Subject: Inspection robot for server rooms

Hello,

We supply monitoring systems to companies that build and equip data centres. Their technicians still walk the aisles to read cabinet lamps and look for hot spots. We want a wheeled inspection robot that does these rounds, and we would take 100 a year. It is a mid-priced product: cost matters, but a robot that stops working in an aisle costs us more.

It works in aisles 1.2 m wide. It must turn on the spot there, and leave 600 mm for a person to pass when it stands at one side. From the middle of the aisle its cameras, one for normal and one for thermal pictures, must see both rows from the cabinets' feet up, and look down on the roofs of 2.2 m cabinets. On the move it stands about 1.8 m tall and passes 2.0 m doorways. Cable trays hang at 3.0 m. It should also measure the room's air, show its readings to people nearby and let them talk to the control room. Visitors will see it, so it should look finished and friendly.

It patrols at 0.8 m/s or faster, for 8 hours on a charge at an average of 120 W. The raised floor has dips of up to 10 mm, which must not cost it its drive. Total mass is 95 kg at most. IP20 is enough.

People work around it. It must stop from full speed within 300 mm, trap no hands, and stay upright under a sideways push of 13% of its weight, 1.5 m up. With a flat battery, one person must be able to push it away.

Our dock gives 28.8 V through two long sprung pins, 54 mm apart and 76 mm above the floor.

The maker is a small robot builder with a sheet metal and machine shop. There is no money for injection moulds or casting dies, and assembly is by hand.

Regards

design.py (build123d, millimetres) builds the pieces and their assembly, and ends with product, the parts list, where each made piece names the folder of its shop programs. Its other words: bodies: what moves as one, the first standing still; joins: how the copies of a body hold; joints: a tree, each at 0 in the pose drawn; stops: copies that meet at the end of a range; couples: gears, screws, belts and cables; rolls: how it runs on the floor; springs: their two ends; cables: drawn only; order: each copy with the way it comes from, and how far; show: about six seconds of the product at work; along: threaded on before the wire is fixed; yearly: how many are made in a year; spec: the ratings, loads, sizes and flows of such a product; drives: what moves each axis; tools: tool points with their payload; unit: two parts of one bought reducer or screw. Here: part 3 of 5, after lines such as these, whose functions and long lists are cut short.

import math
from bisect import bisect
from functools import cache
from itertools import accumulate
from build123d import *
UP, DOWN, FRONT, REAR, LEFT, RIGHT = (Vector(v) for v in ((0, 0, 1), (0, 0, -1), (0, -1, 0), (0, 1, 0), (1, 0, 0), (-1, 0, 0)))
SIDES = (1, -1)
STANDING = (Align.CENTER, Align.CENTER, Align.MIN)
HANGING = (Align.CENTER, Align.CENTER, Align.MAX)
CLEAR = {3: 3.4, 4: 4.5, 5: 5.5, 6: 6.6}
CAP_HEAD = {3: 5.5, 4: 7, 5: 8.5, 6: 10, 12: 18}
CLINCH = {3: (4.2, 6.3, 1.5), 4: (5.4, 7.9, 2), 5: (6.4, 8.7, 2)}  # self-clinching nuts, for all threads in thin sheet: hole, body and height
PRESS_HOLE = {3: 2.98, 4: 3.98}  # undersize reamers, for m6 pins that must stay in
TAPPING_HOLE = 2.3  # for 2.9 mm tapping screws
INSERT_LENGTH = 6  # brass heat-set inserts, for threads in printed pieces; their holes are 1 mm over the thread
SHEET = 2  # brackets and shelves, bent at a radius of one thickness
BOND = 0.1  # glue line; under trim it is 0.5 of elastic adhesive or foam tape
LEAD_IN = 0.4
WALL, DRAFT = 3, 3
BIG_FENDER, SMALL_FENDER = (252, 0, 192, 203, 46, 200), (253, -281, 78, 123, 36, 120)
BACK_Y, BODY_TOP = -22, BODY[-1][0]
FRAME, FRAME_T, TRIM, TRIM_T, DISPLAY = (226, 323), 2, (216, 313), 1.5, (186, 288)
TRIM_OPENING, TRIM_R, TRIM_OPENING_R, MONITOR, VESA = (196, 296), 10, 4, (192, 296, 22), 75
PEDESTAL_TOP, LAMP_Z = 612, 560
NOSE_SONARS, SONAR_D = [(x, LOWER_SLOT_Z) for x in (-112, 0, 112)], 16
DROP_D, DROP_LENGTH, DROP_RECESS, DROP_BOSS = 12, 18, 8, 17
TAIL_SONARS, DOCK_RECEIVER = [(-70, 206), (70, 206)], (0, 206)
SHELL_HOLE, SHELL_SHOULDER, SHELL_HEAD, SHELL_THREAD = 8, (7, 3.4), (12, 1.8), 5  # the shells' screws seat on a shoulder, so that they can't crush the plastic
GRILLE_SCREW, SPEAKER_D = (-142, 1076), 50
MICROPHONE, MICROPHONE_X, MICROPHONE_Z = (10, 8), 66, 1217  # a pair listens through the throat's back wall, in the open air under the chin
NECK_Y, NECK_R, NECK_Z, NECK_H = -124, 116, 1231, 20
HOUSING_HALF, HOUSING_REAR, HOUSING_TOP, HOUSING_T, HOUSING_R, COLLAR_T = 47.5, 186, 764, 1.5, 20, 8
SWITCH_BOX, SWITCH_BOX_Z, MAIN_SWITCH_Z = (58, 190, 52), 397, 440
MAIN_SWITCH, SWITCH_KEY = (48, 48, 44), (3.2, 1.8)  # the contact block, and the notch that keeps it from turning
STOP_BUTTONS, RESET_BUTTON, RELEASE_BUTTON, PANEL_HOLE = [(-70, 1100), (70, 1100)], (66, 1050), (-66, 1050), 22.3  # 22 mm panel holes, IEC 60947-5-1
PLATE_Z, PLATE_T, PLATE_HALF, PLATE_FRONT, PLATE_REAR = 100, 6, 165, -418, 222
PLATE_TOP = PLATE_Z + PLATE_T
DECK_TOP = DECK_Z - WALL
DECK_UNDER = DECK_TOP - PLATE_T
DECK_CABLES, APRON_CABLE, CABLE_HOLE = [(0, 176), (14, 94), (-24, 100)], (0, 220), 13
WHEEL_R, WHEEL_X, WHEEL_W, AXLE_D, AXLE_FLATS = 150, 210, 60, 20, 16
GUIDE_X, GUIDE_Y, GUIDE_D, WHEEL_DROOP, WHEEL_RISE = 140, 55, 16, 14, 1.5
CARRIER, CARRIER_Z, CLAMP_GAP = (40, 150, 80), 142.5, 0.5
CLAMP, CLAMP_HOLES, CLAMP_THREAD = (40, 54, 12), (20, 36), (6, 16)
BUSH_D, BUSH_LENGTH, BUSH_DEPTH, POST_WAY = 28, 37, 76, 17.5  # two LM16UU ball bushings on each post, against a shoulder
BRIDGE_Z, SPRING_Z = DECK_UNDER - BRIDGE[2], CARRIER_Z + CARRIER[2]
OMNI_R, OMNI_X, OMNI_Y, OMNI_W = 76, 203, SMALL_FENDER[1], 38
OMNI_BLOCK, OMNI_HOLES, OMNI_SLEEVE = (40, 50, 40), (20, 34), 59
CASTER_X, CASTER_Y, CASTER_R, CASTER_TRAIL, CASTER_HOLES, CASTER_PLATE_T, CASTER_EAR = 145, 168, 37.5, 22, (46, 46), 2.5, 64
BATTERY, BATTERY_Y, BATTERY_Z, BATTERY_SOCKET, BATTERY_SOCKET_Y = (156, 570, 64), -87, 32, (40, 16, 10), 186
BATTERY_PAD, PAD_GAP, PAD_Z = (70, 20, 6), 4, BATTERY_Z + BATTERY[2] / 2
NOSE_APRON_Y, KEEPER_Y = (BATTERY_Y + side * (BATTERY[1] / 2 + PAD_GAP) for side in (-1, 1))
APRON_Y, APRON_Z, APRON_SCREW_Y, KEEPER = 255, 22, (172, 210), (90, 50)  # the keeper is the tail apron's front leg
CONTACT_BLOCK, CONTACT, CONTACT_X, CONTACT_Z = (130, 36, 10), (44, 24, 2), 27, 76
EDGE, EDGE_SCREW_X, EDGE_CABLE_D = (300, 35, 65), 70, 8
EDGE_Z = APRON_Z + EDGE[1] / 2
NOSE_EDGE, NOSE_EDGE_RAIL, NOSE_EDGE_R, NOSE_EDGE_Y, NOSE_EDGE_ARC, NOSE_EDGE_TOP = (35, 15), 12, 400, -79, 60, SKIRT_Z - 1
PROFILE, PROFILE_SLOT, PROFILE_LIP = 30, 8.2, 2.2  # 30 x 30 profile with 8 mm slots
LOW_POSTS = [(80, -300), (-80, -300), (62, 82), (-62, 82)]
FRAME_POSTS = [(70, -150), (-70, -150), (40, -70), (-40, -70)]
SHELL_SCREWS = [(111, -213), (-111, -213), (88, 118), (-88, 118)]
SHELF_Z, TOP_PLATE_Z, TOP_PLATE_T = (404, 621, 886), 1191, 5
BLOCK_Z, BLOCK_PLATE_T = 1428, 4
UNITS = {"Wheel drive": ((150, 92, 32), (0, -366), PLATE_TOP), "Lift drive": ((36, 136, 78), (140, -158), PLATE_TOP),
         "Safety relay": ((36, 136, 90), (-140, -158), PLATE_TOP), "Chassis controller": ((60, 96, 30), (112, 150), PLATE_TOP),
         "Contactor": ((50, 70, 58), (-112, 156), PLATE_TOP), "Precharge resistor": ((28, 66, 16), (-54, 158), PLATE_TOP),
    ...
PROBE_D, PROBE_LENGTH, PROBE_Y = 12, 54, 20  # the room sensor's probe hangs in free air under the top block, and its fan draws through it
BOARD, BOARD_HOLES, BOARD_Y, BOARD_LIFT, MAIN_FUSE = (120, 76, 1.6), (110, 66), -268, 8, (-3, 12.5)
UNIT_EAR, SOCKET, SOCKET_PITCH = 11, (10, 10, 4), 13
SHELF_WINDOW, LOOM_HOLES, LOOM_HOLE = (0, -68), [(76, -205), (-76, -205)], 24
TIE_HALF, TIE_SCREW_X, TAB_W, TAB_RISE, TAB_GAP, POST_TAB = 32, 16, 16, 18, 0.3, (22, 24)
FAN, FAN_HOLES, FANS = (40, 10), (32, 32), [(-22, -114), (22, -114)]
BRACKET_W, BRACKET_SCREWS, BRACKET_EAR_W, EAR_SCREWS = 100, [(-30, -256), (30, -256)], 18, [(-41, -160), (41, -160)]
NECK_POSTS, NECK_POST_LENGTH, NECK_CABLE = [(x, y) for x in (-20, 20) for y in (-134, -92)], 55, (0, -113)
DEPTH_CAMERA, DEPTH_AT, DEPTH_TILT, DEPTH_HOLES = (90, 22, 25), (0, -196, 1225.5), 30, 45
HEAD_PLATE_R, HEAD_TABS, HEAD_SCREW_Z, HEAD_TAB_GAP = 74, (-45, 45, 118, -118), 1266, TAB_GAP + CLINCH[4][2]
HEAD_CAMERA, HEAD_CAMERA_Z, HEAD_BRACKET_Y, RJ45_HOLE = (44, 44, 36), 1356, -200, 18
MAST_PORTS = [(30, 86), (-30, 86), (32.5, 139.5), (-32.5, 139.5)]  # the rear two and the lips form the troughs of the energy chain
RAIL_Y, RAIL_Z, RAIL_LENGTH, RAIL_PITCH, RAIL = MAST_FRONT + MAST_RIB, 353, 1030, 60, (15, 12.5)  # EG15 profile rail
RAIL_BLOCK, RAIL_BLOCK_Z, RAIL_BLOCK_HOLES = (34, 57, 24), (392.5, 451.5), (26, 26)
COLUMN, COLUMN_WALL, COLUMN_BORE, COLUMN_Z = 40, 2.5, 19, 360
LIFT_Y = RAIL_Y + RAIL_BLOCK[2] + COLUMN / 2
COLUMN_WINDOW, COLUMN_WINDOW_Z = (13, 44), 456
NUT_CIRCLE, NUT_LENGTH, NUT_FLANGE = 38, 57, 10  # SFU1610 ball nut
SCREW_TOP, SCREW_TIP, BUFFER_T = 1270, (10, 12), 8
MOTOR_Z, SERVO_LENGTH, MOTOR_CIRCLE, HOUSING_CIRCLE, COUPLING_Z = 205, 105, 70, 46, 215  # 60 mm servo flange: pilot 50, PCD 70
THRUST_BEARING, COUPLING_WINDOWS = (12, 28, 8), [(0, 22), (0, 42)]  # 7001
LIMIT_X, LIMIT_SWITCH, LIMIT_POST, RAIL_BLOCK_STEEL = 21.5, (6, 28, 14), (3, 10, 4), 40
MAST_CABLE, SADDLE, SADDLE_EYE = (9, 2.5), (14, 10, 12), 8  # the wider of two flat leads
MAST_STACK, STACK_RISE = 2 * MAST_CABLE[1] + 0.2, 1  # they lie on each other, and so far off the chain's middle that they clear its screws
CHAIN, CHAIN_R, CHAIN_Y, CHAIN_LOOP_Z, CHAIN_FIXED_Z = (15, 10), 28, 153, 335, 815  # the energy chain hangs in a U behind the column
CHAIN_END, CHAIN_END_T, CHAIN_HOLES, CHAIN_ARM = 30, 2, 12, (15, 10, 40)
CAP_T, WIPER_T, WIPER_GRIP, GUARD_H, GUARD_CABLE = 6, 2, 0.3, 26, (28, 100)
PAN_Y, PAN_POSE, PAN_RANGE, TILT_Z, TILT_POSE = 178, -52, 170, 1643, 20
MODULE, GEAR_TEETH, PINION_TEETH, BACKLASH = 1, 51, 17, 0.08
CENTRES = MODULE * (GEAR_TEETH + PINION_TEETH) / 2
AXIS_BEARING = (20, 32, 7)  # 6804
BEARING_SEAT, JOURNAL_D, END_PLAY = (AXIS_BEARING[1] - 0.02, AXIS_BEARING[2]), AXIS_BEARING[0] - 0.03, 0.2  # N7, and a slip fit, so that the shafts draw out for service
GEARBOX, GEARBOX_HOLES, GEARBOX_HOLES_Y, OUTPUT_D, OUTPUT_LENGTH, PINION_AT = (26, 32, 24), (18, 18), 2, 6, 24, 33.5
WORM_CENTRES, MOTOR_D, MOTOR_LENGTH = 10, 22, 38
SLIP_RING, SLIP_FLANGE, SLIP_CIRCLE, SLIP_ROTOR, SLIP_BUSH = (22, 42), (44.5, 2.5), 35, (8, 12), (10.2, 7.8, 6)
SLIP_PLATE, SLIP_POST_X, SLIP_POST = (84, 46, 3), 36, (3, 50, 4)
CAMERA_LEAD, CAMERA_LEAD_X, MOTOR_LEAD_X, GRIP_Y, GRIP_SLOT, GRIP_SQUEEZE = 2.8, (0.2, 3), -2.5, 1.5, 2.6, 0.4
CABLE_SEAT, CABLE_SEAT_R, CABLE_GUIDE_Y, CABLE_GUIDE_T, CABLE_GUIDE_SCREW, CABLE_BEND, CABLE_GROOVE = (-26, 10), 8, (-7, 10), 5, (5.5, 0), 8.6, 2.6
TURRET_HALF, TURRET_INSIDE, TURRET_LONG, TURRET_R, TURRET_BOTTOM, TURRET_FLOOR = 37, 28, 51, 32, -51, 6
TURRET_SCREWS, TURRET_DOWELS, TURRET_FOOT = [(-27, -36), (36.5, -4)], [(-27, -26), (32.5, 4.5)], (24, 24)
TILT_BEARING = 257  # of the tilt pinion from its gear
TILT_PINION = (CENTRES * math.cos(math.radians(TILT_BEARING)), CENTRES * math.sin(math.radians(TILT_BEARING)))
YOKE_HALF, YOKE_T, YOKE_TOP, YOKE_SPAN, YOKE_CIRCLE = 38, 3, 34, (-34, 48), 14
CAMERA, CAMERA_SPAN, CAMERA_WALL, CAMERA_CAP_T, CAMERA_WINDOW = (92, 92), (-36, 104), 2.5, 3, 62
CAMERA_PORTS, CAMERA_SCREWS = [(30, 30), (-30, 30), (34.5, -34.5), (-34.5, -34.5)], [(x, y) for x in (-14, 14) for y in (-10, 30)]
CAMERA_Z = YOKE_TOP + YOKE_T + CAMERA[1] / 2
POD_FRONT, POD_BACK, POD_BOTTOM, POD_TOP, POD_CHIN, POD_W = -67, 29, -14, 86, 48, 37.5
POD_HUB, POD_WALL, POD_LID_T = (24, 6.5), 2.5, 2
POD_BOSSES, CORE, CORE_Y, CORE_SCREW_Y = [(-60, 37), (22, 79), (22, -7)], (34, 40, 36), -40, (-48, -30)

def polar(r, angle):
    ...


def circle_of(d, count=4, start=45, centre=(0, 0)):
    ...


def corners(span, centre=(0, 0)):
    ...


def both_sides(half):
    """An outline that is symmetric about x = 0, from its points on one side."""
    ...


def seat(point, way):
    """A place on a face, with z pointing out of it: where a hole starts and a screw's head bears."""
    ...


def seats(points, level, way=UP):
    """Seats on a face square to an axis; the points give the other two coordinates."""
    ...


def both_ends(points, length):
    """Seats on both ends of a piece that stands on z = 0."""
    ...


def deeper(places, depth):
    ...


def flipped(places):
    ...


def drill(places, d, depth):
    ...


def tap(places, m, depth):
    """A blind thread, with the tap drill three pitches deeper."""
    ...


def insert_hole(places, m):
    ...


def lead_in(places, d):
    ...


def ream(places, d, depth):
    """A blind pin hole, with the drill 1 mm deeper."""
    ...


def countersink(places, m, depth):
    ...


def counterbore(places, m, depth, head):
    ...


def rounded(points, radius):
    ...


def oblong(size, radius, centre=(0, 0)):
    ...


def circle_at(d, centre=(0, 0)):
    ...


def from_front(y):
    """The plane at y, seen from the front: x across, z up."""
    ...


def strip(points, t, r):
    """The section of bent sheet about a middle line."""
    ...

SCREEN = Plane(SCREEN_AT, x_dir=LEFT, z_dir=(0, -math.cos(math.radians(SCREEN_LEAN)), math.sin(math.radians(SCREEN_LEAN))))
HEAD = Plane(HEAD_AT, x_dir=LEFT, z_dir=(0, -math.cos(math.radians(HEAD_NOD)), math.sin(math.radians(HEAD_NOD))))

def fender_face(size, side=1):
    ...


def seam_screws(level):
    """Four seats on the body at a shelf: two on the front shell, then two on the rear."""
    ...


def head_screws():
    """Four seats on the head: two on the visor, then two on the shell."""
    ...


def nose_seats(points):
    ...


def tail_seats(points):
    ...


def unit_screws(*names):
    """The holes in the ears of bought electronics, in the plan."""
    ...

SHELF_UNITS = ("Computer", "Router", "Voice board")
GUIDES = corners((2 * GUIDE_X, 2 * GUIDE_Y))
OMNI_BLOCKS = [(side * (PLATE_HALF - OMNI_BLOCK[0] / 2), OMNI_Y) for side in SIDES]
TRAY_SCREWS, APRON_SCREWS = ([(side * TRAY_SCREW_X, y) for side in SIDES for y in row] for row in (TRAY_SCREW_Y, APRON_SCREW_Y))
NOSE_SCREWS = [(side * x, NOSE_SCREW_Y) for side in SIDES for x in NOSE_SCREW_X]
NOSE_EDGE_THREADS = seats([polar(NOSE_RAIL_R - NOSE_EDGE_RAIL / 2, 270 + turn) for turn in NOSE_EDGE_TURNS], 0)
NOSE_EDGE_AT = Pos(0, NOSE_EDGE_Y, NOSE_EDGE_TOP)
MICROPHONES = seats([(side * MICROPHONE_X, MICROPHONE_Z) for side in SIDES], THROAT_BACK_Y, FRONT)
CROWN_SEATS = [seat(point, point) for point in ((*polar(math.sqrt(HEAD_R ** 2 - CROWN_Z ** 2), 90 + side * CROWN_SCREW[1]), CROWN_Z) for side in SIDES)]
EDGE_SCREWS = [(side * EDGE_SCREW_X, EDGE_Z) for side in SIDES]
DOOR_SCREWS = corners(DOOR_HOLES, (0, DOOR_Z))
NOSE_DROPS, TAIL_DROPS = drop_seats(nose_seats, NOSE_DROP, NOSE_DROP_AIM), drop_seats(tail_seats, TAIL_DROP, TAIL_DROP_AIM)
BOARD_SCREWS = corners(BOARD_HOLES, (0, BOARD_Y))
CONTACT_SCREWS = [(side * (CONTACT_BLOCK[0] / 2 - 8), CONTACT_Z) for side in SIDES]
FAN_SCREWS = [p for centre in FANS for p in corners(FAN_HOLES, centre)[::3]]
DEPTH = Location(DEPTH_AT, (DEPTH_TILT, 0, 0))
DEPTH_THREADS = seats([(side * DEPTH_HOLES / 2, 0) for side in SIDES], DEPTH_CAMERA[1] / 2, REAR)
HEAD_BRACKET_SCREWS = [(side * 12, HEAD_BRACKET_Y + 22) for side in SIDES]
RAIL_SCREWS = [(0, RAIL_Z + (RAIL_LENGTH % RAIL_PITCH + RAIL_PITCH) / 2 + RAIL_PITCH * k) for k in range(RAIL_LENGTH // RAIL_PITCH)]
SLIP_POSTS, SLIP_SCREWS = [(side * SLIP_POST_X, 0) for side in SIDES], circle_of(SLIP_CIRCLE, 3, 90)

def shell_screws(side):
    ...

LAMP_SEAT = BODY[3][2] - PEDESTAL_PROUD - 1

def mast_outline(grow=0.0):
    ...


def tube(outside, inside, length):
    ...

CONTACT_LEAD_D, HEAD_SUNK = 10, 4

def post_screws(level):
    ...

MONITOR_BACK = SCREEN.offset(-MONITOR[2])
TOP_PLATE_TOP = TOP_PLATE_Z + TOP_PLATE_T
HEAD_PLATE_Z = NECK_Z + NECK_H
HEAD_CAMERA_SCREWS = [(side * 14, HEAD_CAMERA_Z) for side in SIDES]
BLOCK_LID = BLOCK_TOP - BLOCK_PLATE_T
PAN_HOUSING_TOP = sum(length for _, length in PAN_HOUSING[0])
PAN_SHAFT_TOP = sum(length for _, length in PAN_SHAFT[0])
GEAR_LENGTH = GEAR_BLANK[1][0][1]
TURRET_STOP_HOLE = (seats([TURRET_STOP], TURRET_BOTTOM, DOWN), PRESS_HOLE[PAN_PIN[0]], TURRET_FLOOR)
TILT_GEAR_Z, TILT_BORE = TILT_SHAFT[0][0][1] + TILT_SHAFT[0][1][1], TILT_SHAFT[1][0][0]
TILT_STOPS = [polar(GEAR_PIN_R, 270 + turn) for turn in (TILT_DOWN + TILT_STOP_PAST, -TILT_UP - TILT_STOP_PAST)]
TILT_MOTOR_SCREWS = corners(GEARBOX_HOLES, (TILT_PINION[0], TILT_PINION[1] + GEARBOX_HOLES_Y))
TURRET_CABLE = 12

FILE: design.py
def turret_outline():
    """The turret, seen along the tilt axis, which is x. Its front is round and upright, so that the camera can swing down past it."""
    flank, tangent = TURRET_R * math.sqrt(2), polar(TURRET_R, 45)
    with BuildSketch(Plane.YZ) as outline:
        with BuildLine():
            Polyline(tangent, (TURRET_LONG, flank - TURRET_LONG), (TURRET_LONG, TURRET_BOTTOM), (-TURRET_R, TURRET_BOTTOM), (-TURRET_R, 0))
            RadiusArc((-TURRET_R, 0), tangent, TURRET_R)
        make_face()
        fillet(outline.vertices().group_by(Axis.Y)[1], 20)
        fillet(outline.vertices().group_by(Axis.Y)[0], 5)
    return outline.sketch.face()


def turret_room():
    """The room for the gears and the tilt motor."""
    room, long, floor, front = TURRET_R - 3.5, TURRET_LONG - 3.5, TURRET_BOTTOM + TURRET_FLOOR, -22
    chin = (front, -math.sqrt(room ** 2 - front ** 2))
    with BuildSketch(Plane.YZ) as pocket:
        with BuildLine():
            Polyline((room, 0), (room, -10), (long, -10), (long, floor), (front, floor), chin)
            ThreePointArc(chin, (0, room), (room, 0))
        make_face()
        fillet(pocket.vertices().filter_by(lambda v: v.Y < -1), 5.5)
    return pocket.sketch.face()


def turret_foot(side):
    return seats([p for p in corners(TURRET_FOOT) if p[0] * side > 0], TURRET_BOTTOM, DOWN), 3, TURRET_FLOOR


TURRET_WALL, SHAFT_WAY, TURRET_THREAD = TURRET_HALF - TURRET_INSIDE, AXIS_BEARING[1] - 4, (3, 9)
DOWEL_SEAT, DOWEL_HOLE, EASED_HOLE = (PRESS_HOLE[3], 7), (3, 7), (3.1, 7)  # both dowels are fast in the right half; one locates the left, the other only clocks it

def turret_half(side):
    """Half of the turret, open toward the middle."""
    inward, outward = LEFT * -side, LEFT * side
    bearing_seat = seats([(0, 0)], side * TURRET_INSIDE, inward)
    with BuildPart() as half:
        extrude(turret_outline(), TURRET_HALF, dir=outward)
        extrude(turret_room(), TURRET_INSIDE, dir=outward, mode=Mode.SUBTRACT)
        drill(bearing_seat, *BEARING_SEAT)
        lead_in(bearing_seat, BEARING_SEAT[0])
        drill(bearing_seat, SHAFT_WAY, TURRET_WALL)
        drill(*turret_foot(side))
        with Locations((0, 0, TURRET_BOTTOM)):
            Box(TURRET_CABLE, TURRET_CABLE, TURRET_FLOOR, align=STANDING, mode=Mode.SUBTRACT)
        if side > 0:
            ream(seats(TURRET_DOWELS[1:], 0, inward), *DOWEL_HOLE)
            drill(seats(TURRET_DOWELS[:1], 0, inward), *EASED_HOLE)
            counterbore(seats(TURRET_SCREWS, TURRET_HALF, outward), 3, TURRET_HALF, HEAD_SUNK)
            drill(seats(TILT_STOPS, TURRET_HALF, outward), PRESS_HOLE[3], TURRET_WALL)
            drill(*TURRET_STOP_HOLE)
        else:
            ream(seats(TURRET_DOWELS, 0, inward), *DOWEL_SEAT)
            tap(seats(TURRET_SCREWS, 0, inward), *TURRET_THREAD)
            countersink(seats(TILT_MOTOR_SCREWS, -TURRET_HALF, outward), 3, TURRET_WALL)
    return half.part


def make_turret_left():
    return turret_half(1)


def make_turret_right():
    return turret_half(-1)


def make_cable_grip():
    """A rubber block in the turret's floor. The three leads are laid into its slot, and the notch squeezes it shut"""
    with BuildPart() as grip:
        with BuildSketch():
            Rectangle(TURRET_CABLE, TURRET_CABLE + GRIP_SQUEEZE)
            with Locations((CAMERA_LEAD_X[1] - TURRET_CABLE / 2, GRIP_Y)):
                SlotCenterToCenter(TURRET_CABLE, GRIP_SLOT, mode=Mode.SUBTRACT)
        extrude(amount=TURRET_FLOOR)
    return grip.part


def make_yoke():
    arm, top, knee = YOKE_HALF + YOKE_T / 2, YOKE_TOP + YOKE_T / 2, YOKE_TOP - YOKE_T - 6
    with BuildPart() as yoke:
        extrude(from_front(YOKE_SPAN[0]) * strip([(-arm, -20), (-arm, top), (arm, top), (arm, -20)], YOKE_T, YOKE_T), YOKE_SPAN[1] - YOKE_SPAN[0], dir=REAR)
        with BuildSketch(Plane.YZ) as side_view:
            Polygon((YOKE_SPAN[0], 50), (YOKE_SPAN[0], knee - 8), (-14, -18), (18, -18), (YOKE_SPAN[1], knee - 8), (YOKE_SPAN[1], 50), align=None)
            fillet(side_view.vertices().filter_by(lambda v: v.Y < knee), 16)
        extrude(amount=50, both=True, mode=Mode.INTERSECT)
        for side in SIDES:
            drill(seats(circle_of(YOKE_CIRCLE), side * (YOKE_HALF + YOKE_T), LEFT * side), CLEAR[3], YOKE_T)
        drill(seats([(0, 0)], -YOKE_HALF - YOKE_T, RIGHT), TILT_BORE, YOKE_T)
        countersink(seats(CAMERA_SCREWS, YOKE_TOP, DOWN), 3, YOKE_T)
    return yoke.part


def camera_outline(inset=0.0):
    with BuildSketch() as outline:
        Rectangle(CAMERA[0] - 2 * inset, CAMERA[1] - 2 * inset)
        fillet(outline.vertices().group_by(Axis.Y)[-1], 42 - inset)
        fillet(outline.vertices().group_by(Axis.Y)[0], 26 - inset)
    return outline.face()


def camera_section():
    with BuildSketch() as section:
        add(camera_outline())
        add(camera_outline(CAMERA_WALL), mode=Mode.SUBTRACT)
        with Locations(*CAMERA_PORTS):
            Circle(4.2)
        fillet(section.vertices().filter_by(lambda v: any(abs(math.dist((v.X, v.Y), port) - 4.2) < 1e-4 for port in CAMERA_PORTS) and camera_outline(CAMERA_WALL).outer_wire().distance_to(v) < 1e-4), 1)
    return section.face()


CAMERA_LENGTH = CAMERA_SPAN[1] - CAMERA_SPAN[0]
CAMERA_CABLE, CAMERA_CABLE_D, TUBE_INSERTS, PANE_T = (10, -21), TILT_BORE + 3, both_ends(CAMERA_PORTS, CAMERA_LENGTH), 2
CAMERA_TUBE_HOLES = [(seats([(x, CAMERA_SPAN[1] - y) for x, y in CAMERA_SCREWS], -CAMERA[1] / 2, FRONT), CLEAR[3]),
                     (seats([(CAMERA_CABLE[1], CAMERA_SPAN[1] - CAMERA_CABLE[0])], -CAMERA[0] / 2, RIGHT), CAMERA_CABLE_D)]


def make_camera_tube():
    """Lies along z from its back to its front, with y up."""
    with BuildPart() as housing:
        extrude(camera_section(), CAMERA_LENGTH)
        insert_hole(TUBE_INSERTS, 3)
        for places, d in CAMERA_TUBE_HOLES:
            drill(places, d, CAMERA_WALL + 1)
    return housing.part


def camera_cap(window):
    with BuildPart() as cap:
        extrude(camera_outline(), CAMERA_CAP_T)
        countersink(seats(CAMERA_PORTS, CAMERA_CAP_T), 3, CAMERA_CAP_T)
        if window:
            drill(seats([(0, 0)], CAMERA_CAP_T), window, CAMERA_CAP_T)
    return cap.part


def make_camera_front():
    return camera_cap(CAMERA_WINDOW)


def make_camera_back():
    return camera_cap(0)


def make_camera_window():
    with BuildPart() as pane:
        Cylinder(CAMERA_WINDOW / 2 + 4, PANE_T, align=STANDING)
    return pane.part


POD_X = -YOKE_HALF - YOKE_T - POD_HUB[1]
CORE_X, CORE_Z = POD_X - (POD_W + POD_WALL) / 2, POD_TOP - POD_WALL - CORE[2] / 2
CORE_SCREWS = [(CORE_X, y) for y in CORE_SCREW_Y]
POD_SPIGOT = (CAMERA_CABLE[0], CAMERA_Z + CAMERA_CABLE[1])


def pod_outline(inset=0.0):
    with BuildSketch() as outline:
        add(rounded([(POD_BACK, POD_BOTTOM), (POD_BACK, POD_TOP), (POD_FRONT, POD_TOP), (POD_FRONT, POD_BOTTOM + POD_CHIN), (POD_FRONT + POD_CHIN, POD_BOTTOM)], 7))
        if inset:
            offset(amount=-inset)
    return outline.face()


def make_thermal_pod():
    """A tub on the yoke's far arm, open to the side. A spigot leads the zoom camera's cable on into its tube."""
    face, inside = Plane.YZ.offset(POD_X), POD_X - POD_WALL
    with BuildPart() as pod:
        extrude(face * pod_outline(), POD_W, dir=RIGHT)
        extrude(face.offset(-POD_WALL) * pod_outline(POD_WALL), POD_W, dir=RIGHT, mode=Mode.SUBTRACT)
        extrude(face * circle_at(POD_HUB[0]), POD_HUB[1], dir=LEFT)
        extrude(face * circle_at(CAMERA_CABLE_D - 0.6, POD_SPIGOT), 5, dir=LEFT)
        with Locations(*seats(POD_BOSSES, POD_X - POD_W, RIGHT)):
            Cylinder(5, POD_W - 1, align=HANGING)
        drill(seats(POD_BOSSES, POD_X - POD_W, RIGHT), TAPPING_HOLE, 10)
        drill(seats(circle_of(YOKE_CIRCLE), inside, RIGHT), CLEAR[3], POD_WALL + POD_HUB[1])
        drill(seats([(0, 0)], inside, RIGHT), TILT_BORE, POD_WALL + POD_HUB[1])
        drill(seats([POD_SPIGOT], inside, RIGHT), TILT_BORE, 10)
        drill(seats([(CORE_X, CORE_Z)], POD_FRONT, FRONT), 22, POD_WALL + 1)
        countersink(seats(CORE_SCREWS, POD_TOP), 3, POD_WALL)
    return pod.part


def make_pod_lid():
    with BuildPart() as lid:
        extrude(pod_outline(), POD_LID_T, dir=UP)
        drill(seats(POD_BOSSES, POD_LID_T), CLEAR[3], POD_LID_T)
    return lid.part


# ================================================================ bought parts
def hex_socket(across, top, depth):
    with BuildSketch(Plane.XY.offset(top)) as socket:
        RegularPolygon(across / 2, 6, major_radius=False)
    extrude(socket.sketch, -depth, mode=Mode.SUBTRACT)


@cache
def make_screw(standard):
    """A screw by its name, such as ISO4762 M4x12; the face that bears lies on z = 0."""
    kind, size = standard.split()
    m, length = (float(v) for v in size.lstrip("M").split("x"))
    shank = [(0, -length), (0.38 * m, -length), (m / 2, 0.12 * m - length)]
    head, top, key = {"ISO4762": ([(m / 2, 0), (CAP_HEAD.get(m, 0) / 2, 0), (CAP_HEAD.get(m, 0) / 2, 0.9 * m), (CAP_HEAD.get(m, 0) / 2 - 0.1 * m, m)], m, 0.8),
                      "ISO7380": ([(m / 2, 0), (0.95 * m, 0), (0.95 * m, 0.1 * m), (0.75 * m, 0.38 * m), (0.42 * m, 0.55 * m)], 0.55 * m, 0.62),
                      "ISO10642": ([(m / 2, -0.62 * m), (1.12 * m, 0)], 0, 0.62), "ISO4026": ([(m / 2, 0)], 0, 0.5),
                      "TAPPING": ([(m / 2, 0), (0.95 * m, 0), (0.95 * m, 0.45 * m), (0.62 * m, 0.83 * m)], 0.83 * m, 0.5)}[kind]
    with BuildPart() as screw:
        with BuildSketch(Plane.XZ):
            Polygon(*shank, *head, (0, top), align=None)
        revolve(axis=Axis.Z)
        hex_socket(key * m, top, 0.4 * m)
    return screw.part


def make_shell_screw():
    """The shoulder's end lies on z = 0."""
    (shoulder, length), (head, high) = SHELL_SHOULDER, SHELL_HEAD
    with BuildPart() as screw:
        Cylinder(2, SHELL_THREAD, align=HANGING)
        Cylinder(shoulder / 2, length, align=STANDING)
        with Locations((0, 0, length)):
            Cylinder(head / 2, high, align=STANDING)
        fillet(screw.edges().sort_by(Axis.Z)[-1], 1.2)
        hex_socket(2.5, length + high, 2.5)
    return screw.part


def make_chain_nut():
    with BuildPart() as nut:
        with BuildSketch():
            RegularPolygon(2.75, 6, major_radius=False)
            Circle(1.5, mode=Mode.SUBTRACT)
        extrude(amount=2.4)
    return nut.part


@cache
def make_insert(m):
    with BuildPart() as insert:
        Cylinder((m + 1) / 2, INSERT_LENGTH, align=HANGING)
        drill([Location()], m, INSERT_LENGTH)
    return insert.part


def make_ball_bushing():
    with BuildPart() as bushing:
        add(tube(BUSH_D - 0.03, GUIDE_D + 0.04, BUSH_LENGTH))
        chamfer(bushing.edges().filter_by(GeomType.CIRCLE).group_by(SortBy.RADIUS)[-1], LEAD_IN)
    return bushing.part


@cache
def make_pin(d, length):
    with BuildPart() as pin:
        Cylinder(d / 2, length, align=STANDING)
        chamfer(pin.edges().filter_by(GeomType.CIRCLE), 0.3)
    return pin.part


@cache
def make_bearing_ring(size, outer):
    bore, outside, width = size
    with BuildPart() as ring:
        add(tube(outside, bore + 0.36 * (outside - bore), width) if outer else tube(bore + 0.32 * (outside - bore), bore, width))
        chamfer(ring.edges().filter_by(GeomType.CIRCLE).group_by(SortBy.RADIUS)[-outer], 0.3)
    return ring.part


@cache
def make_standoff(m, length, stud):
    with BuildPart() as standoff:
        with BuildSketch():
            RegularPolygon(0.82 * m, 6, major_radius=False)
        extrude(amount=length)
        Cylinder(m / 2, stud, align=HANGING)
        drill(seats([(0, 0)], length), m, min(length - 1, 10))
    return standoff.part


@cache
def make_clinch_nut(m):
    with BuildPart() as nut:
        Cylinder(CLINCH[m][1] / 2, CLINCH[m][2], align=STANDING)
        Cylinder(CLINCH[m][0] / 2, 0.9, align=HANGING)
        drill([Pos(0, 0, 2)], m, 3)
    return nut.part


@cache
def make_grommet(hole, t):
    """An open rubber grommet for a plate that stands on z = 0."""
    with BuildPart() as grommet:
        with Locations((0, 0, -1.5)):
            add(tube(hole + 2, hole - 3, t + 3))
        add(tube(hole + 4, hole, t), mode=Mode.SUBTRACT)
    return grommet.part


def make_floor_bush():
    """A plastic cable bush that is pressed into the top block's floor; that stands on z = 0."""
    with BuildPart() as bush:
        add(tube(CABLE_HOLE, CABLE_HOLE - 2.5, BLOCK_PLATE_T))
        with Locations((0, 0, BLOCK_PLATE_T)):
            add(tube(CABLE_HOLE + 2, CABLE_HOLE - 2.5, 1.5))
    return bush.part


def make_column_grommet():
    """A rubber edge for the column's cable window, whose wall stands on z = 0."""
    grown = lambda by: oblong((COLUMN_WINDOW[0] + 2 * by, COLUMN_WINDOW[1] + 2 * by), 4 + by)
    with BuildPart() as grommet:
        extrude(Pos(0, 0, -1) * grown(1), COLUMN_WALL + 2)
        extrude(Pos(0, 0, -1) * grown(-1), COLUMN_WALL + 2, mode=Mode.SUBTRACT)
        extrude(grown(2) - grown(0), COLUMN_WALL, mode=Mode.SUBTRACT)
    return grommet.part


def make_cable_saddle():
    """Holds two leads that run along y."""
    with BuildPart() as saddle:
        extrude(oblong(SADDLE[:2], 2), 2)
        Box(SADDLE[0] - 2, SADDLE[1] / 2, SADDLE[2], align=STANDING)
        fillet(saddle.edges().filter_by(Axis.Y).group_by(Axis.Z)[-1], 2)
        with Locations((0, 0, SADDLE_EYE)):
            Box(MAST_CABLE[0] + 0.2, SADDLE[1], MAST_STACK, mode=Mode.SUBTRACT)
    return saddle.part


def make_chain_end():
    """An end bracket of the energy chain, which runs along y. Its cheeks take the last link's pins, and its two bars clamp the leads."""
    high = CHAIN_END_T + CHAIN[1]
    with BuildPart() as bracket:
        Box(CHAIN[0], CHAIN_END, high, align=STANDING)
        with Locations((0, 0, CHAIN_END_T)):
            Box(CHAIN[0] - 4, CHAIN_END, high, align=STANDING, mode=Mode.SUBTRACT)
        with Locations(*((0, CHAIN_END / 2 - 2, CHAIN_END_T + CHAIN[1] / 2 + STACK_RISE + side * (MAST_STACK / 2 + 0.7)) for side in SIDES)):
            Box(CHAIN[0], 4, 1.4)
        drill([seat((CHAIN[0] / 2, 4 - CHAIN_END / 2, high - CHAIN[1] / 2), LEFT)], 3, CHAIN[0])
        drill(seats([(0, side * CHAIN_HOLES / 2) for side in SIDES], CHAIN_END_T), CLEAR[3], CHAIN_END_T)
    return bracket.part


def make_lift_guard():
    """Sensing foam in the mast's outline, with room for the wiper and the cap's screws."""
    with BuildPart() as guard:
        extrude(mast_outline(), GUARD_H)
        extrude(oblong((COLUMN + 13, COLUMN + 13), 8.5, (0, LIFT_Y)), WIPER_T + 1, mode=Mode.SUBTRACT)
        extrude(oblong((COLUMN + 4, COLUMN + 4), 6, (0, LIFT_Y)), GUARD_H, mode=Mode.SUBTRACT)
        drill(seats(MAST_PORTS, 0, DOWN), 10, 3)
        drill(seats(MAST_PORTS, 0, DOWN), 4, GUARD_H)
    return guard.part


EDGE_THREADS = seats([(x, 0) for x, _ in EDGE_SCREWS], 0, DOWN)


def make_safety_edge():
    """A rubber switching profile on its aluminium rail, whose back lies on z = 0."""
    with BuildPart() as edge:
        Box(*EDGE, align=STANDING)
        fillet(edge.faces().sort_by(Axis.Z)[-1].edges(), 11)
        drill(EDGE_THREADS, 5, 8)
    return edge.part


def make_nose_edge():
    """A rubber switching profile on its aluminium rail, bent about the z axis; its top lies on z = 0."""
    with BuildPart() as edge:
        with BuildSketch(Plane.XZ.rotated((0, 0, 270 - NOSE_EDGE_ARC / 2))) as section:
            with Locations((NOSE_EDGE_R, 0)):
                Rectangle(*NOSE_EDGE, align=Align.MAX)
            fillet(section.vertices().group_by(Axis.X)[-1], 6)
        revolve(axis=Axis.Z, revolution_arc=NOSE_EDGE_ARC)
        drill(NOSE_EDGE_THREADS, 4, 8)
    return edge.part


def make_slip_ring_stator():
    """The face of its flange lies on z = 0."""
    with BuildPart() as stator:
        Cylinder(SLIP_RING[0] / 2, SLIP_RING[1], align=HANGING)
        Cylinder(SLIP_FLANGE[0] / 2, SLIP_FLANGE[1], align=HANGING)
        drill(seats(SLIP_SCREWS, 0), CLEAR[3], SLIP_FLANGE[1])
        drill([Location()], SLIP_ROTOR[0] + 0.1, SLIP_RING[1] - 4)
        drill([Pos(0, 0, -4)], SLIP_ROTOR[0] + 4.2, SLIP_RING[1] - 12)
    return stator.part


def make_slip_ring_rotor():
    with BuildPart() as rotor:
        with Locations((0, 0, SLIP_ROTOR[1])):
            Cylinder(SLIP_ROTOR[0] / 2, SLIP_ROTOR[1] + SLIP_RING[1] - 5, align=HANGING)
        chamfer(rotor.edges().sort_by(Axis.Z)[-1], LEAD_IN)
        with Locations((0, 0, -4.1)):
            Cylinder(SLIP_ROTOR[0] / 2 + 2, SLIP_RING[1] - 12.2, align=HANGING)
    return rotor.part


def make_microphone():
    """A capsule in its rubber boot; the panel's face is z = 0."""
    with BuildPart() as microphone:
        Cylinder(MICROPHONE[0] / 2, MICROPHONE[1], align=HANGING)
        Cylinder(MICROPHONE[0] / 2 + 1, 1, align=STANDING)
        drill([Pos(0, 0, 1)], 3, 2)
    return microphone.part


def make_slot_nut():
    with BuildPart() as nut:
        with BuildSketch(Plane.XZ):
            Polygon(*both_sides([(7.8, 0), (7.8, -2.6), (5.6, -4.8)]), align=None)
        extrude(amount=8, both=True)
        drill([Location()], 6, 5)
    return nut.part


def make_hub_stator():
    """Axle and stator of a hub servo; the axle lies along x from the wheel's middle."""
    reach = WHEEL_X - GUIDE_X + CARRIER[0] / 2 + 2
    with BuildPart() as stator:
        Cylinder(96, 36, rotation=(0, 90, 0))
        with Locations(seat((24, 0, 0), LEFT)):
            Cylinder(14, WHEEL_X - GUIDE_X - CARRIER[0] / 2 + 24, align=HANGING)
            Cylinder(AXLE_D / 2, reach + 24, align=HANGING)
        with Locations(*((-reach, 0, side * (AXLE_FLATS / 2 + 2)) for side in SIDES)):
            Box(CARRIER[0] + 2, AXLE_D, 4, align=(Align.MIN, Align.CENTER, Align.CENTER), mode=Mode.SUBTRACT)
    return stator.part


def make_hub_rotor():
    with BuildPart() as rotor:
        with BuildSketch():
            Polygon((-30, 14.05), (-30, 40), (-25, 100), (-27, 118), (27, 118), (25, 100), (30, 40), (30, 0), (25, 0), (25, 14.05), (19, 14.05), (19, 96.5), (-19, 96.5), (-19, 14.05), align=None)
        revolve(axis=Axis.X)
    return rotor.part


def make_tyre():
    with BuildPart() as tyre:
        with BuildSketch() as section:
            with Locations((0, 118)):
                Rectangle(WHEEL_W, WHEEL_R - 118, align=(Align.CENTER, Align.MIN))
            fillet(section.vertices().group_by(Axis.Y)[-1], 16)
        revolve(axis=Axis.X)
    return tyre.part


def make_omni_wheel():
    """Two rows of eight barrel rollers on a hub; the axle lies along x."""
    roller, half = 9.5, 19
    with BuildPart() as barrel:
        with BuildSketch():
            with BuildLine():
                tip = math.sqrt(OMNI_R ** 2 - half ** 2) - OMNI_R + roller
                ThreePointArc((tip, -half), (roller, 0), (tip, half))
                Polyline((tip, half), (0, half), (0, -half), (tip, -half))
            make_face()
        revolve(axis=Axis.Y)
    with BuildPart() as wheel:
        Cylinder(OMNI_R - 14, OMNI_W - 8, rotation=(0, 90, 0))
        Cylinder(22, OMNI_W, rotation=(0, 90, 0))
        Cylinder(10.05, OMNI_W, rotation=(0, 90, 0), mode=Mode.SUBTRACT)
        add([Rot(22.5 * k, 0, 0) * Pos((-1) ** k * (OMNI_W / 2 - roller), 0, roller - OMNI_R) * barrel.part for k in range(16)])
    return wheel.part


def make_omni_sleeve():
    """The inner rings and spacers of the omni wheel's bearings, along z from the block."""
    start = OMNI_X - OMNI_W / 2 - PLATE_HALF - 0.2
    with BuildPart() as sleeve:
        with BuildSketch(Plane.XZ):
            Polygon((6.1, 0), (13, 0), (13, start), (10, start), (10, start + OMNI_W + 0.4), (13, start + OMNI_W + 0.4), (13, OMNI_SLEEVE), (6.1, OMNI_SLEEVE), align=None)
        revolve(axis=Axis.Z)
    return sleeve.part


def make_caster_plate():
    with BuildPart() as plate:
        extrude(oblong((60, 60), 7), -CASTER_PLATE_T)
        Cylinder(22, 10, align=HANGING)
        Cylinder(6, 17, align=HANGING)
        with Locations((0, 0, -15.2)):
            Cylinder(9, 2, align=HANGING)
        drill(seats(corners(CASTER_HOLES), 0), CLEAR[6], CASTER_PLATE_T)
    return plate.part


def make_caster_fork():
    axle = (CASTER_TRAIL, CASTER_R - PLATE_Z)
    with BuildPart() as fork:
        with BuildSketch(Plane.YZ):
            Polygon((-16, -12), (20, -12), (axle[0] + 10, axle[1]), (axle[0], axle[1] - 9), (axle[0] - 10, axle[1]), align=None)
        extrude(amount=15.5, both=True)
        with Locations((0, 0, -15)):
            Box(26, 120, 80, align=HANGING, mode=Mode.SUBTRACT)
        with Locations((0, 0, -10.1)):
            Cylinder(22, 4.9, align=HANGING)
        with Locations((0, *axle)):
            Cylinder(4, 31, rotation=(0, 90, 0))
        drill(seats([(0, 0)], -10), 12.1, 6)
    return fork.part


def make_caster_wheel():
    with BuildPart() as wheel:
        Cylinder(CASTER_R, 25, rotation=(0, 90, 0))
        fillet(wheel.edges().filter_by(GeomType.CIRCLE), 7)
        Cylinder(4.05, 25, rotation=(0, 90, 0), mode=Mode.SUBTRACT)
    return wheel.part


def make_battery():
    with BuildPart() as pack:
        extrude(oblong(BATTERY[:2], 6), BATTERY[2])
        fillet(pack.faces().sort_by(Axis.Z)[0].edges() + pack.faces().sort_by(Axis.Z)[-1].edges(), 4)
        with Locations((0, BATTERY_SOCKET_Y - BATTERY_Y, BATTERY[2])):
            Box(*BATTERY_SOCKET, align=HANGING, mode=Mode.SUBTRACT)
    return pack.part


def unit_socket(name, row, k):
    """The floor of the socket k pitches from the middle of a unit's row (1 or -1); the rows run along its longer side."""
    width, length, height = UNITS[name][0]
    length -= 2 * UNIT_EAR
    across, along = row * (min(width, length) / 2 - 8), k * SOCKET_PITCH
    return Vector(*((along, across) if width > length else (across, along)), height - SOCKET[2])


def make_unit(name, fins=0):
    """Cased electronics on a foot with four holes, with two rows of keyed sockets and, if it needs them, fins."""
    width, length, height = UNITS[name][0]
    with BuildPart() as unit:
        extrude(oblong((width, length), 3), SHEET)
        extrude(oblong((width, length - 2 * UNIT_EAR), 3), height)
        drill(seats(corners((width - 12, length - 10)), SHEET), CLEAR[4], SHEET)
        reach = int(max(width, length - 2 * UNIT_EAR) / SOCKET_PITCH / 2 - 0.6)
        with Locations(*(unit_socket(name, row, k) for row in SIDES for k in range(-reach, reach + 1))):
            Box(*SOCKET, align=STANDING, mode=Mode.SUBTRACT)
        if fins:
            with Locations(Location((0, 0, height), (0, 0, 90 * (width > length - 2 * UNIT_EAR)))):
                with GridLocations(7, 0, fins, 1):
                    Box(5, width + length, 8, align=HANGING, mode=Mode.SUBTRACT)
    return unit.part


def make_room_sensor():
    unit = make_unit("Room sensor")
    with BuildPart() as sensor:
        add(unit)
        with Locations((0, PROBE_Y, 0)):
            Cylinder(PROBE_D / 2, PROBE_LENGTH, align=HANGING)
        drill([seat((0, PROBE_Y, -PROBE_LENGTH), DOWN)], PROBE_D - 4, PROBE_LENGTH - 4)
    return sensor.part


def make_drop_sensor():
    with BuildPart() as sensor:
        Cylinder(DROP_D / 2, DROP_LENGTH, align=HANGING)
        with Locations((0, 0, -DROP_LENGTH)):
            Cylinder(DROP_D / 2 + 1.5, 3, align=HANGING)
        drill(seats([(2.5 * side, 0) for side in SIDES], 0), 4, 0.5)
    return sensor.part


@cache
def make_sonar():
    with BuildPart() as sonar:
        Cylinder(SONAR_D / 2, 16, align=HANGING)
        with Locations((0, 0, 0.2)):
            Cylinder(SONAR_D / 2 + 2, 1.2, align=STANDING)
        Cylinder(SONAR_D / 2, 1, align=STANDING)
    return sonar.part


def make_scanner():
    with BuildPart() as scanner:
        Cylinder(32, 24, align=STANDING)
        Cylinder(27, 46, align=STANDING)
        fillet(scanner.edges().sort_by(Axis.Z)[-1], 6)
        drill(seats(circle_of(48), 0, DOWN), 3, 6)
    return scanner.part


def make_monitor():
    with BuildPart() as monitor:
        extrude(oblong(MONITOR[:2], 3), MONITOR[2])
        drill(seats(corners((VESA, VESA)), 0, DOWN), 4, 8)
    return monitor.part


@cache
def make_panel_part(head, high, behind):
    """A lamp, button or switch for a 22 mm hole; the panel's face is z = 0."""
    with BuildPart() as part:
        Cylinder(11, behind, align=HANGING)
        Cylinder(14.5, high / 2, align=STANDING)
        with Locations((0, 0, high * 0.5 * (high > 12))):
            Cylinder(head / 2, high * (1 - 0.5 * (high > 12)), align=STANDING)
        fillet(part.edges().sort_by(Axis.Z)[-1], 5)
    return part.part


def make_main_switch():
    """Goes in from behind, with a key in the panel's notch; the panel's face is z = 0."""
    with BuildPart() as switch:
        with Locations((0, 0, -WALL)):
            Box(*MAIN_SWITCH, align=HANGING)
            fillet(switch.edges().filter_by(Axis.Z), 6)
            Cylinder(11, WALL + 7, align=STANDING)
            Box(SWITCH_KEY[0] - 0.3, 11 + SWITCH_KEY[1], WALL - 0.5, align=(Align.CENTER, Align.MIN, Align.MIN))
        extrude(oblong((6, 19), 2.5), 21)
    return switch.part


@cache
def make_panel_nut():
    with BuildPart() as nut:
        with BuildSketch():
            RegularPolygon(13.5, 8, major_radius=False)
            Circle(11, mode=Mode.SUBTRACT)
        extrude(amount=-5)
    return nut.part


def make_speaker():
    with BuildPart() as speaker:
        with BuildSketch(Plane.XZ):
            Polygon((0, -5), (8, -5), (21, 0), (SPEAKER_D / 2, 0), (SPEAKER_D / 2, -2.5), (13, -8), (13, -14), (0, -14), align=None)
        revolve(axis=Axis.Z)
    return speaker.part


def make_fan():
    with BuildPart() as fan:
        extrude(oblong((FAN[0], FAN[0]), 4), FAN[1])
        drill([Pos(0, 0, FAN[1])], FAN[0] - 3, FAN[1])
        Cylinder(9, FAN[1], align=STANDING)
        with Locations((0, 0, FAN[1] / 2)):
            with PolarLocations(13, 7):
                Box(12, 8, 1, rotation=(35, 0, 0))
        drill(seats(corners(FAN_HOLES), FAN[1]), CLEAR[3], FAN[1])
    return fan.part


def camera_module(size, lens, holes=()):
    """A camera that looks to -y from its middle: lens is (diameter, length), holes are the seats of M3 threads."""
    with BuildPart() as camera:
        Box(*size)
        fillet(camera.edges().filter_by(Axis.Y), 4)
        with Locations(seat((0, -size[1] / 2, 0), FRONT)):
            Cylinder(lens[0] / 2, lens[1], align=STANDING)
        drill([seat((0, -size[1] / 2 - lens[1], 0), FRONT)], lens[0] - 4, 0.5)
        if holes:
            drill(holes, 3, 7)
    return camera.part


HEAD_CAMERA_THREADS = seats([(x, 0) for x, _ in HEAD_CAMERA_SCREWS], HEAD_CAMERA[1] / 2, REAR)
CORE_THREADS = seats([(0, y - CORE_Y) for y in CORE_SCREW_Y], CORE[2] / 2)


def make_head_camera():
    return camera_module(HEAD_CAMERA, (24, 10), HEAD_CAMERA_THREADS)


def make_thermal_camera():
    return camera_module(CORE, (20, 2), CORE_THREADS)


def make_depth_camera():
    with BuildPart() as camera:
        Box(*DEPTH_CAMERA)
        fillet(camera.edges().filter_by(Axis.Y), 5)
        drill(seats([(x, 0) for x in (-24, 0, 24)], -DEPTH_CAMERA[1] / 2, FRONT), 8, 1)
        drill(DEPTH_THREADS, 3, 7)
    return camera.part


ZOOM, ZOOM_Y = (48, 92, 56), 28


def make_zoom_camera():
    """The block camera on its foot; the lens lies on the tube's axis."""
    floor = CAMERA_WALL - CAMERA[1] / 2
    with BuildPart() as camera:
        add(camera_module(ZOOM, (44, 12)))
        with Locations((0, 10 - ZOOM_Y, floor)):
            Box(38, 56, 20, align=STANDING)
        drill(seats([(x, y - ZOOM_Y) for x, y in CAMERA_SCREWS], floor, DOWN), 3, 7)
    return camera.part


def make_rail():
    with BuildPart() as rail:
        Box(*RAIL, RAIL_LENGTH, align=(Align.CENTER, Align.MIN, Align.MIN))
        with Locations(*((side * RAIL[0] / 2, 8, 0) for side in SIDES)):
            Box(3, 3, RAIL_LENGTH, align=STANDING, mode=Mode.SUBTRACT)
        places = seats([(x, z - RAIL_Z) for x, z in RAIL_SCREWS], RAIL[1], REAR)
        drill(places, CLEAR[4], RAIL[1])
        drill(places, 7.5, 5.3)
    return rail.part


def make_rail_block():
    width, length, height = RAIL_BLOCK
    with BuildPart() as block:
        with BuildSketch():
            with Locations((0, 4.5)):
                Rectangle(width, height - 4.5, align=(Align.CENTER, Align.MIN))
            Rectangle(RAIL[0] + 0.1, RAIL[1] + 0.05, align=(Align.CENTER, Align.MIN), mode=Mode.SUBTRACT)
            with Locations(*((side * (RAIL[0] / 2 + 0.05), 8) for side in SIDES)):
                Rectangle(3, 2.9)
        extrude(amount=length / 2, both=True)
        drill(seats(corners(RAIL_BLOCK_HOLES), height, REAR), 4, 6)
    return block.part


TIP_SEAT = [Pos(0, 0, SCREW_TOP - DECK_UNDER + SCREW_TIP[1])]


def make_ball_screw():
    """16 x 10, with a 12 mm bearing seat, an M12 x 1 thread and a 10 mm drive end; z = 0 is its shoulder."""
    with BuildPart() as screw:
        Cylinder(8, SCREW_TOP - DECK_UNDER, align=STANDING)
        Cylinder(SCREW_TIP[0] / 2, SCREW_TOP - DECK_UNDER + SCREW_TIP[1], align=STANDING)
        Cylinder(THRUST_BEARING[0] / 2, 29, align=HANGING)
        Cylinder(5, 46, align=HANGING)
        drill(TIP_SEAT, 6, 12)
    return screw.part


def make_ball_nut():
    with BuildPart() as nut:
        with BuildSketch():
            Circle(24)
            Rectangle(COLUMN, 48, mode=Mode.INTERSECT)
        extrude(amount=-NUT_FLANGE)
        Cylinder(14, NUT_LENGTH, align=HANGING)
        drill([Location()], 16.1, NUT_LENGTH)
        drill(seats(circle_of(NUT_CIRCLE), 0), CLEAR[5], NUT_FLANGE)
    return nut.part


def make_lock_nut():
    with BuildPart() as nut:
        with BuildSketch(Plane.XY.offset(-4)):
            RegularPolygon(9.5, 6, major_radius=False)
        extrude(amount=-6)
        Cylinder(8.4, 4, align=HANGING)
        drill([Location()], THRUST_BEARING[0], 10)
    return nut.part


def make_coupling():
    with BuildPart() as coupling:
        Cylinder(15, 40, align=STANDING)
        drill([seat((0, 0, 0), DOWN)], 14, 21)
        drill([Pos(0, 0, 40)], 10, 40)
        with Locations((0, 0, 17), (0, 0, 23)):
            add(tube(32, 26, 1), mode=Mode.SUBTRACT)
    return coupling.part


def make_servo_case():
    with BuildPart() as case:
        with BuildSketch() as body:
            Rectangle(60, 60)
            chamfer(body.vertices(), 17.5)
        extrude(amount=-SERVO_LENGTH)
        extrude(oblong((60, 60), 4), -8)
        Cylinder(25, 3, align=STANDING)
        drill(seats(circle_of(MOTOR_CIRCLE), 0), CLEAR[5], 8)
        drill([Pos(0, 0, 3)], 14.1, 100)
        drill([Pos(0, 0, -14)], 33, 62)
    return case.part


def make_servo_rotor():
    with BuildPart() as rotor:
        with Locations((0, 0, 30)):
            Cylinder(7, 126, align=HANGING)
        with Locations((0, 0, -14.2)):
            Cylinder(16, 61.6, align=HANGING)
    return rotor.part


GEARBOX_THREADS = seats(corners(GEARBOX_HOLES, (0, GEARBOX_HOLES_Y)), 0, DOWN)


def make_gearmotor_case():
    """A brushless motor on a worm gearbox. The back lies on z = 0, the output on the z axis, and the motor points to +x from the worm's line."""
    with BuildPart() as case:
        extrude(oblong(GEARBOX[:2], 3, (0, WORM_CENTRES / 2)), GEARBOX[2])
        with Locations(seat((GEARBOX[0] / 2, WORM_CENTRES, GEARBOX[2] / 2), LEFT)):
            Cylinder(MOTOR_D / 2, MOTOR_LENGTH, align=STANDING)
        drill(GEARBOX_THREADS, 3, 7)
        drill([Pos(0, 0, GEARBOX[2])], OUTPUT_D + 0.1, GEARBOX[2] - 3)
        drill([Pos(0, 0, GEARBOX[2] - 6)], 14.2, 8)
    return case.part


def make_gearmotor_shaft():
    with BuildPart() as shaft:
        with Locations((0, 0, GEARBOX[2] + OUTPUT_LENGTH)):
            Cylinder(OUTPUT_D / 2, GEARBOX[2] + OUTPUT_LENGTH - 4, align=HANGING)
            with Locations((OUTPUT_D / 2 - 0.5, 0, 0)):
                Box(1, OUTPUT_D, 18, align=(Align.MIN, Align.CENTER, Align.MAX), mode=Mode.SUBTRACT)
        with Locations((0, 0, GEARBOX[2] - 6.1)):
            Cylinder(7, 7.8, align=HANGING)
    return shaft.part


def make_limit_switch():
    with BuildPart() as switch:
        extrude(oblong(LIMIT_SWITCH[:2], 1), LIMIT_SWITCH[2])
        drill(seats([(0, 8 * side) for side in SIDES], LIMIT_SWITCH[2]), CLEAR[3], LIMIT_SWITCH[2])
    return switch.part


# ================================================================ where everything stands
def standing(points, z):
    return [Pos(x, y, z) for x, y in points]


def rear_face(y, z, x=0):
    return Plane((x, y, z), x_dir=RIGHT, z_dir=REAR).location


def meshing(gear, toward):
    """The pinion's angle, where it stands toward that bearing from a gear turned by gear."""
    return toward + 180 + 180 / PINION_TEETH - (gear - toward) * GEAR_TEETH / PINION_TEETH


PAN = Location((0, PAN_Y, 0), (0, 0, PAN_POSE))
TURRET = PAN * Pos(0, 0, TILT_Z)
TILT = TURRET * Rot(TILT_POSE, 0, 0)
TILT_AXIS = TURRET * Plane.YZ.location
PAN_SHAFT_Z = TILT_Z + TURRET_BOTTOM - PAN_SHAFT_TOP
PAN_HOUSING_Z = PAN_SHAFT_Z + 1 + GEAR_LENGTH
SHAFTS = [PAN * Location((0, 0, PAN_SHAFT_Z), (0, 0, 90)), TILT_AXIS * Location((0, 0, -YOKE_HALF), (0, 0, TILT_POSE + 90))]

GEARS = [SHAFTS[0] * Pos(0, 0, 1), SHAFTS[1] * Pos(0, 0, TILT_GEAR_Z)]
GEARMOTORS = [Location((0, PAN_Y - CENTRES, BLOCK_LID), (180, 0, 0)), TILT_AXIS * Pos(*TILT_PINION, -TURRET_INSIDE)]
OUTPUTS = [GEARMOTORS[0] * Rot(0, 0, -meshing(PAN_POSE + 90, 270)), GEARMOTORS[1] * Rot(0, 0, meshing(TILT_POSE + 90, TILT_BEARING))]
AXIS_BEARINGS = [Pos(0, PAN_Y, PAN_HOUSING_Z), Pos(0, PAN_Y, PAN_HOUSING_Z + PAN_HOUSING_TOP - AXIS_BEARING[2]),
                 TILT_AXIS * Pos(0, 0, -TURRET_INSIDE - AXIS_BEARING[2]), TILT_AXIS * Pos(0, 0, TURRET_INSIDE)]
TUBE = TILT * Plane((0, CAMERA_SPAN[1], CAMERA_Z), x_dir=LEFT, z_dir=FRONT).location
CAMERA_CAPS = [TUBE * Pos(0, 0, CAMERA_LENGTH), TUBE * Rot(0, 180, 0)]
HUBS = [Location((side * WHEEL_X, 0, WHEEL_R), (0, 0, 90 - 90 * side)) for side in SIDES]
CASTERS = standing([(side * CASTER_X, CASTER_Y) for side in SIDES], PLATE_Z)
SLIP = Pos(0, PAN_Y, BLOCK_LID - SLIP_POST[1] - SLIP_PLATE[2])
CABLE_GUIDE = TILT * Pos(0, 0, CABLE_SEAT_R)
CONTACTS = [rear_face(APRON_Y + SHEET + CONTACT_BLOCK[2], CONTACT_Z, side * CONTACT_X) for side in SIDES]
THRUST_BEARINGS = [Pos(0, LIFT_Y, DECK_UNDER - k * THRUST_BEARING[2]) for k in (1, 2)]
PANEL_PARTS = [seat((0, LAMP_SEAT, LAMP_Z), FRONT), *seats(STOP_BUTTONS, BACK_Y, REAR), seat((0, HOUSING_REAR + SWITCH_BOX[2], MAIN_SWITCH_Z), REAR),
               *seats([RESET_BUTTON, RELEASE_BUTTON], BACK_Y, REAR)]
POST_SCREWS = [place for z in SHELF_Z for place in post_screws(z)]
BOARD_Z = PLATE_TOP + BOARD_LIFT
HERE = [Location()]

at = {
    # chassis
    "Chassis plate": [Pos(0, 0, PLATE_Z)], "Deck plate": [Pos(0, 0, DECK_UNDER)], "Chassis post": standing(LOW_POSTS, PLATE_TOP),
    "Guide post": standing(GUIDES, PLATE_TOP), "Lower stop": standing(GUIDES, PLATE_TOP), "Upper stop": standing(GUIDES, SPRING_Z + WHEEL_RISE),
    "Wheel spring": standing(GUIDES, SPRING_Z), "Post bridge": [Pos(side * GUIDE_X, 0, BRIDGE_Z) for side in SIDES],
    "Ball bushing": [Pos(x, y, CARRIER_Z + BUSH_DEPTH - k * BUSH_LENGTH) for x, y in GUIDES for k in (1, 2)],
    "Wheel carrier": [Pos(side * GUIDE_X, 0, CARRIER_Z) for side in SIDES], "Axle clamp": [Pos(side * GUIDE_X, 0, CARRIER_Z - CLAMP_GAP - CLAMP[2]) for side in SIDES],
    "Hub motor stator": HUBS, "Hub motor rotor": HUBS, "Tyre": HUBS,
    "Omni block": [Location((*centre, PLATE_Z), (0, 0, 90 - 90 * side)) for side, centre in zip(SIDES, OMNI_BLOCKS)],
    "Omni wheel": [Pos(side * OMNI_X, OMNI_Y, OMNI_R) for side in SIDES], "Omni bearing sleeve": [seat((side * PLATE_HALF, OMNI_Y, OMNI_R), LEFT * side) for side in SIDES],
    "Caster plate": CASTERS, "Caster fork": CASTERS, "Caster wheel": [place * Pos(0, CASTER_TRAIL, CASTER_R - PLATE_Z) for place in CASTERS],
    "Battery tray": HERE, "Battery": [Pos(0, BATTERY_Y, BATTERY_Z)], "Nose apron": HERE, "Nose safety edge": [NOSE_EDGE_AT],
    "Tail apron": HERE, "Apron grommet": standing([APRON_CABLE], PLATE_Z - SHEET), "Contact block": [rear_face(APRON_Y + SHEET, CONTACT_Z)], "Charging contact": CONTACTS,
    "Safety edge": [rear_face(APRON_Y + SHEET, EDGE_Z)], "Board standoff": standing(BOARD_SCREWS, PLATE_TOP), "Power board": [Pos(0, BOARD_Y, BOARD_Z)],
    **{name: [Pos(*centre, floor)] for name, (_, centre, floor) in UNITS.items()},
    "Battery pad": [seat((0, NOSE_APRON_Y, PAD_Z), REAR), seat((0, KEEPER_Y, PAD_Z), FRONT)], "Plate grommet": standing(DECK_CABLES, DECK_UNDER),
    # body frame and head
    "Clinch nut": seats(CONTACT_SCREWS, APRON_Y, FRONT) + deeper(head_screws(), WALL + HEAD_TAB_GAP) + seats(HEAD_BRACKET_SCREWS, HEAD_PLATE_Z, DOWN),
    "Shelf nut": [place for level, z in enumerate(SHELF_Z) for place in flipped(deeper(seam_screws(level), WALL + TAB_GAP + SHEET)) + seats(unit_screws(SHELF_UNITS[level]), z, DOWN)],
    "Fan nut": seats(FAN_SCREWS, SHELF_Z[2], DOWN), "Bracket nut": seats(BRACKET_SCREWS, SHELF_Z[2] + 2 * SHEET),
    "Shelf grommet": [place for z in SHELF_Z for place in standing(LOOM_HOLES, z)], "Top grommet": standing([NECK_CABLE], TOP_PLATE_Z),
    "Frame post": standing(FRAME_POSTS, DECK_TOP), "Slot nut": deeper(POST_SCREWS, SHEET + PROFILE_LIP),
    "Lower shelf": [Pos(0, 0, SHELF_Z[0])], "Middle shelf": [Pos(0, 0, SHELF_Z[1])], "Upper shelf": [Pos(0, 0, SHELF_Z[2])], "Top plate": [Pos(0, 0, TOP_PLATE_Z)],
    "Fan": standing(FANS, SHELF_Z[2] + SHEET), "Screen bracket": HERE, "Touch monitor": [MONITOR_BACK.location], "Depth camera": [DEPTH], "Depth bracket": HERE,
    "Neck standoff": standing(NECK_POSTS, TOP_PLATE_TOP), "Neck": [Pos(0, NECK_Y, NECK_Z)], "Head plate": [Pos(0, 0, HEAD_PLATE_Z)], "Head bracket": HERE,
    "Head camera": [Pos(0, HEAD_BRACKET_Y - HEAD_CAMERA[1] / 2, HEAD_CAMERA_Z)], "Visor": [HEAD.location], "Head shell": [HEAD.location],
    "Seam ring": [HEAD.location], "Crown insert": deeper([HEAD.location * place for place in CROWN_SEATS], WALL + 2 * BOND), "Head washer": deeper(head_screws(), WALL + HEAD_TAB_GAP),
    # skin
    "Chassis washer": seats(TRAY_SCREWS + NOSE_SCREWS + APRON_SCREWS, PLATE_Z - SHEET, DOWN),
    "Base shell": HERE, "Upper insert": HERE, "Lower insert": HERE, "Ultrasonic sensor": nose_seats(NOSE_SONARS) + tail_seats(TAIL_SONARS), "Drop sensor": NOSE_DROPS + TAIL_DROPS,
    "Door frame": HERE, "Tail door": HERE, "Door insert": deeper(tail_seats(DOOR_SCREWS), WALL + 2 * BOND), "Dock receiver": tail_seats([DOCK_RECEIVER]),
    "Shell screw": seats(SHELL_SCREWS, DECK_TOP) + deeper(shell_screws(-1) + shell_screws(1) + head_screws(), WALL + TAB_GAP),
    "Large trim ring": [fender_face(BIG_FENDER, side).offset(BOND).location for side in SIDES], "Small trim ring": [fender_face(SMALL_FENDER, side).offset(BOND).location for side in SIDES],
    "Front shell": HERE, "Rear shell": HERE, "Pedestal": HERE, "Throat": HERE, "Microphone": MICROPHONES, "Screen frame": [SCREEN.offset(BOND).location], "Screen trim": [SCREEN.offset(BOND + FRAME_T).location],
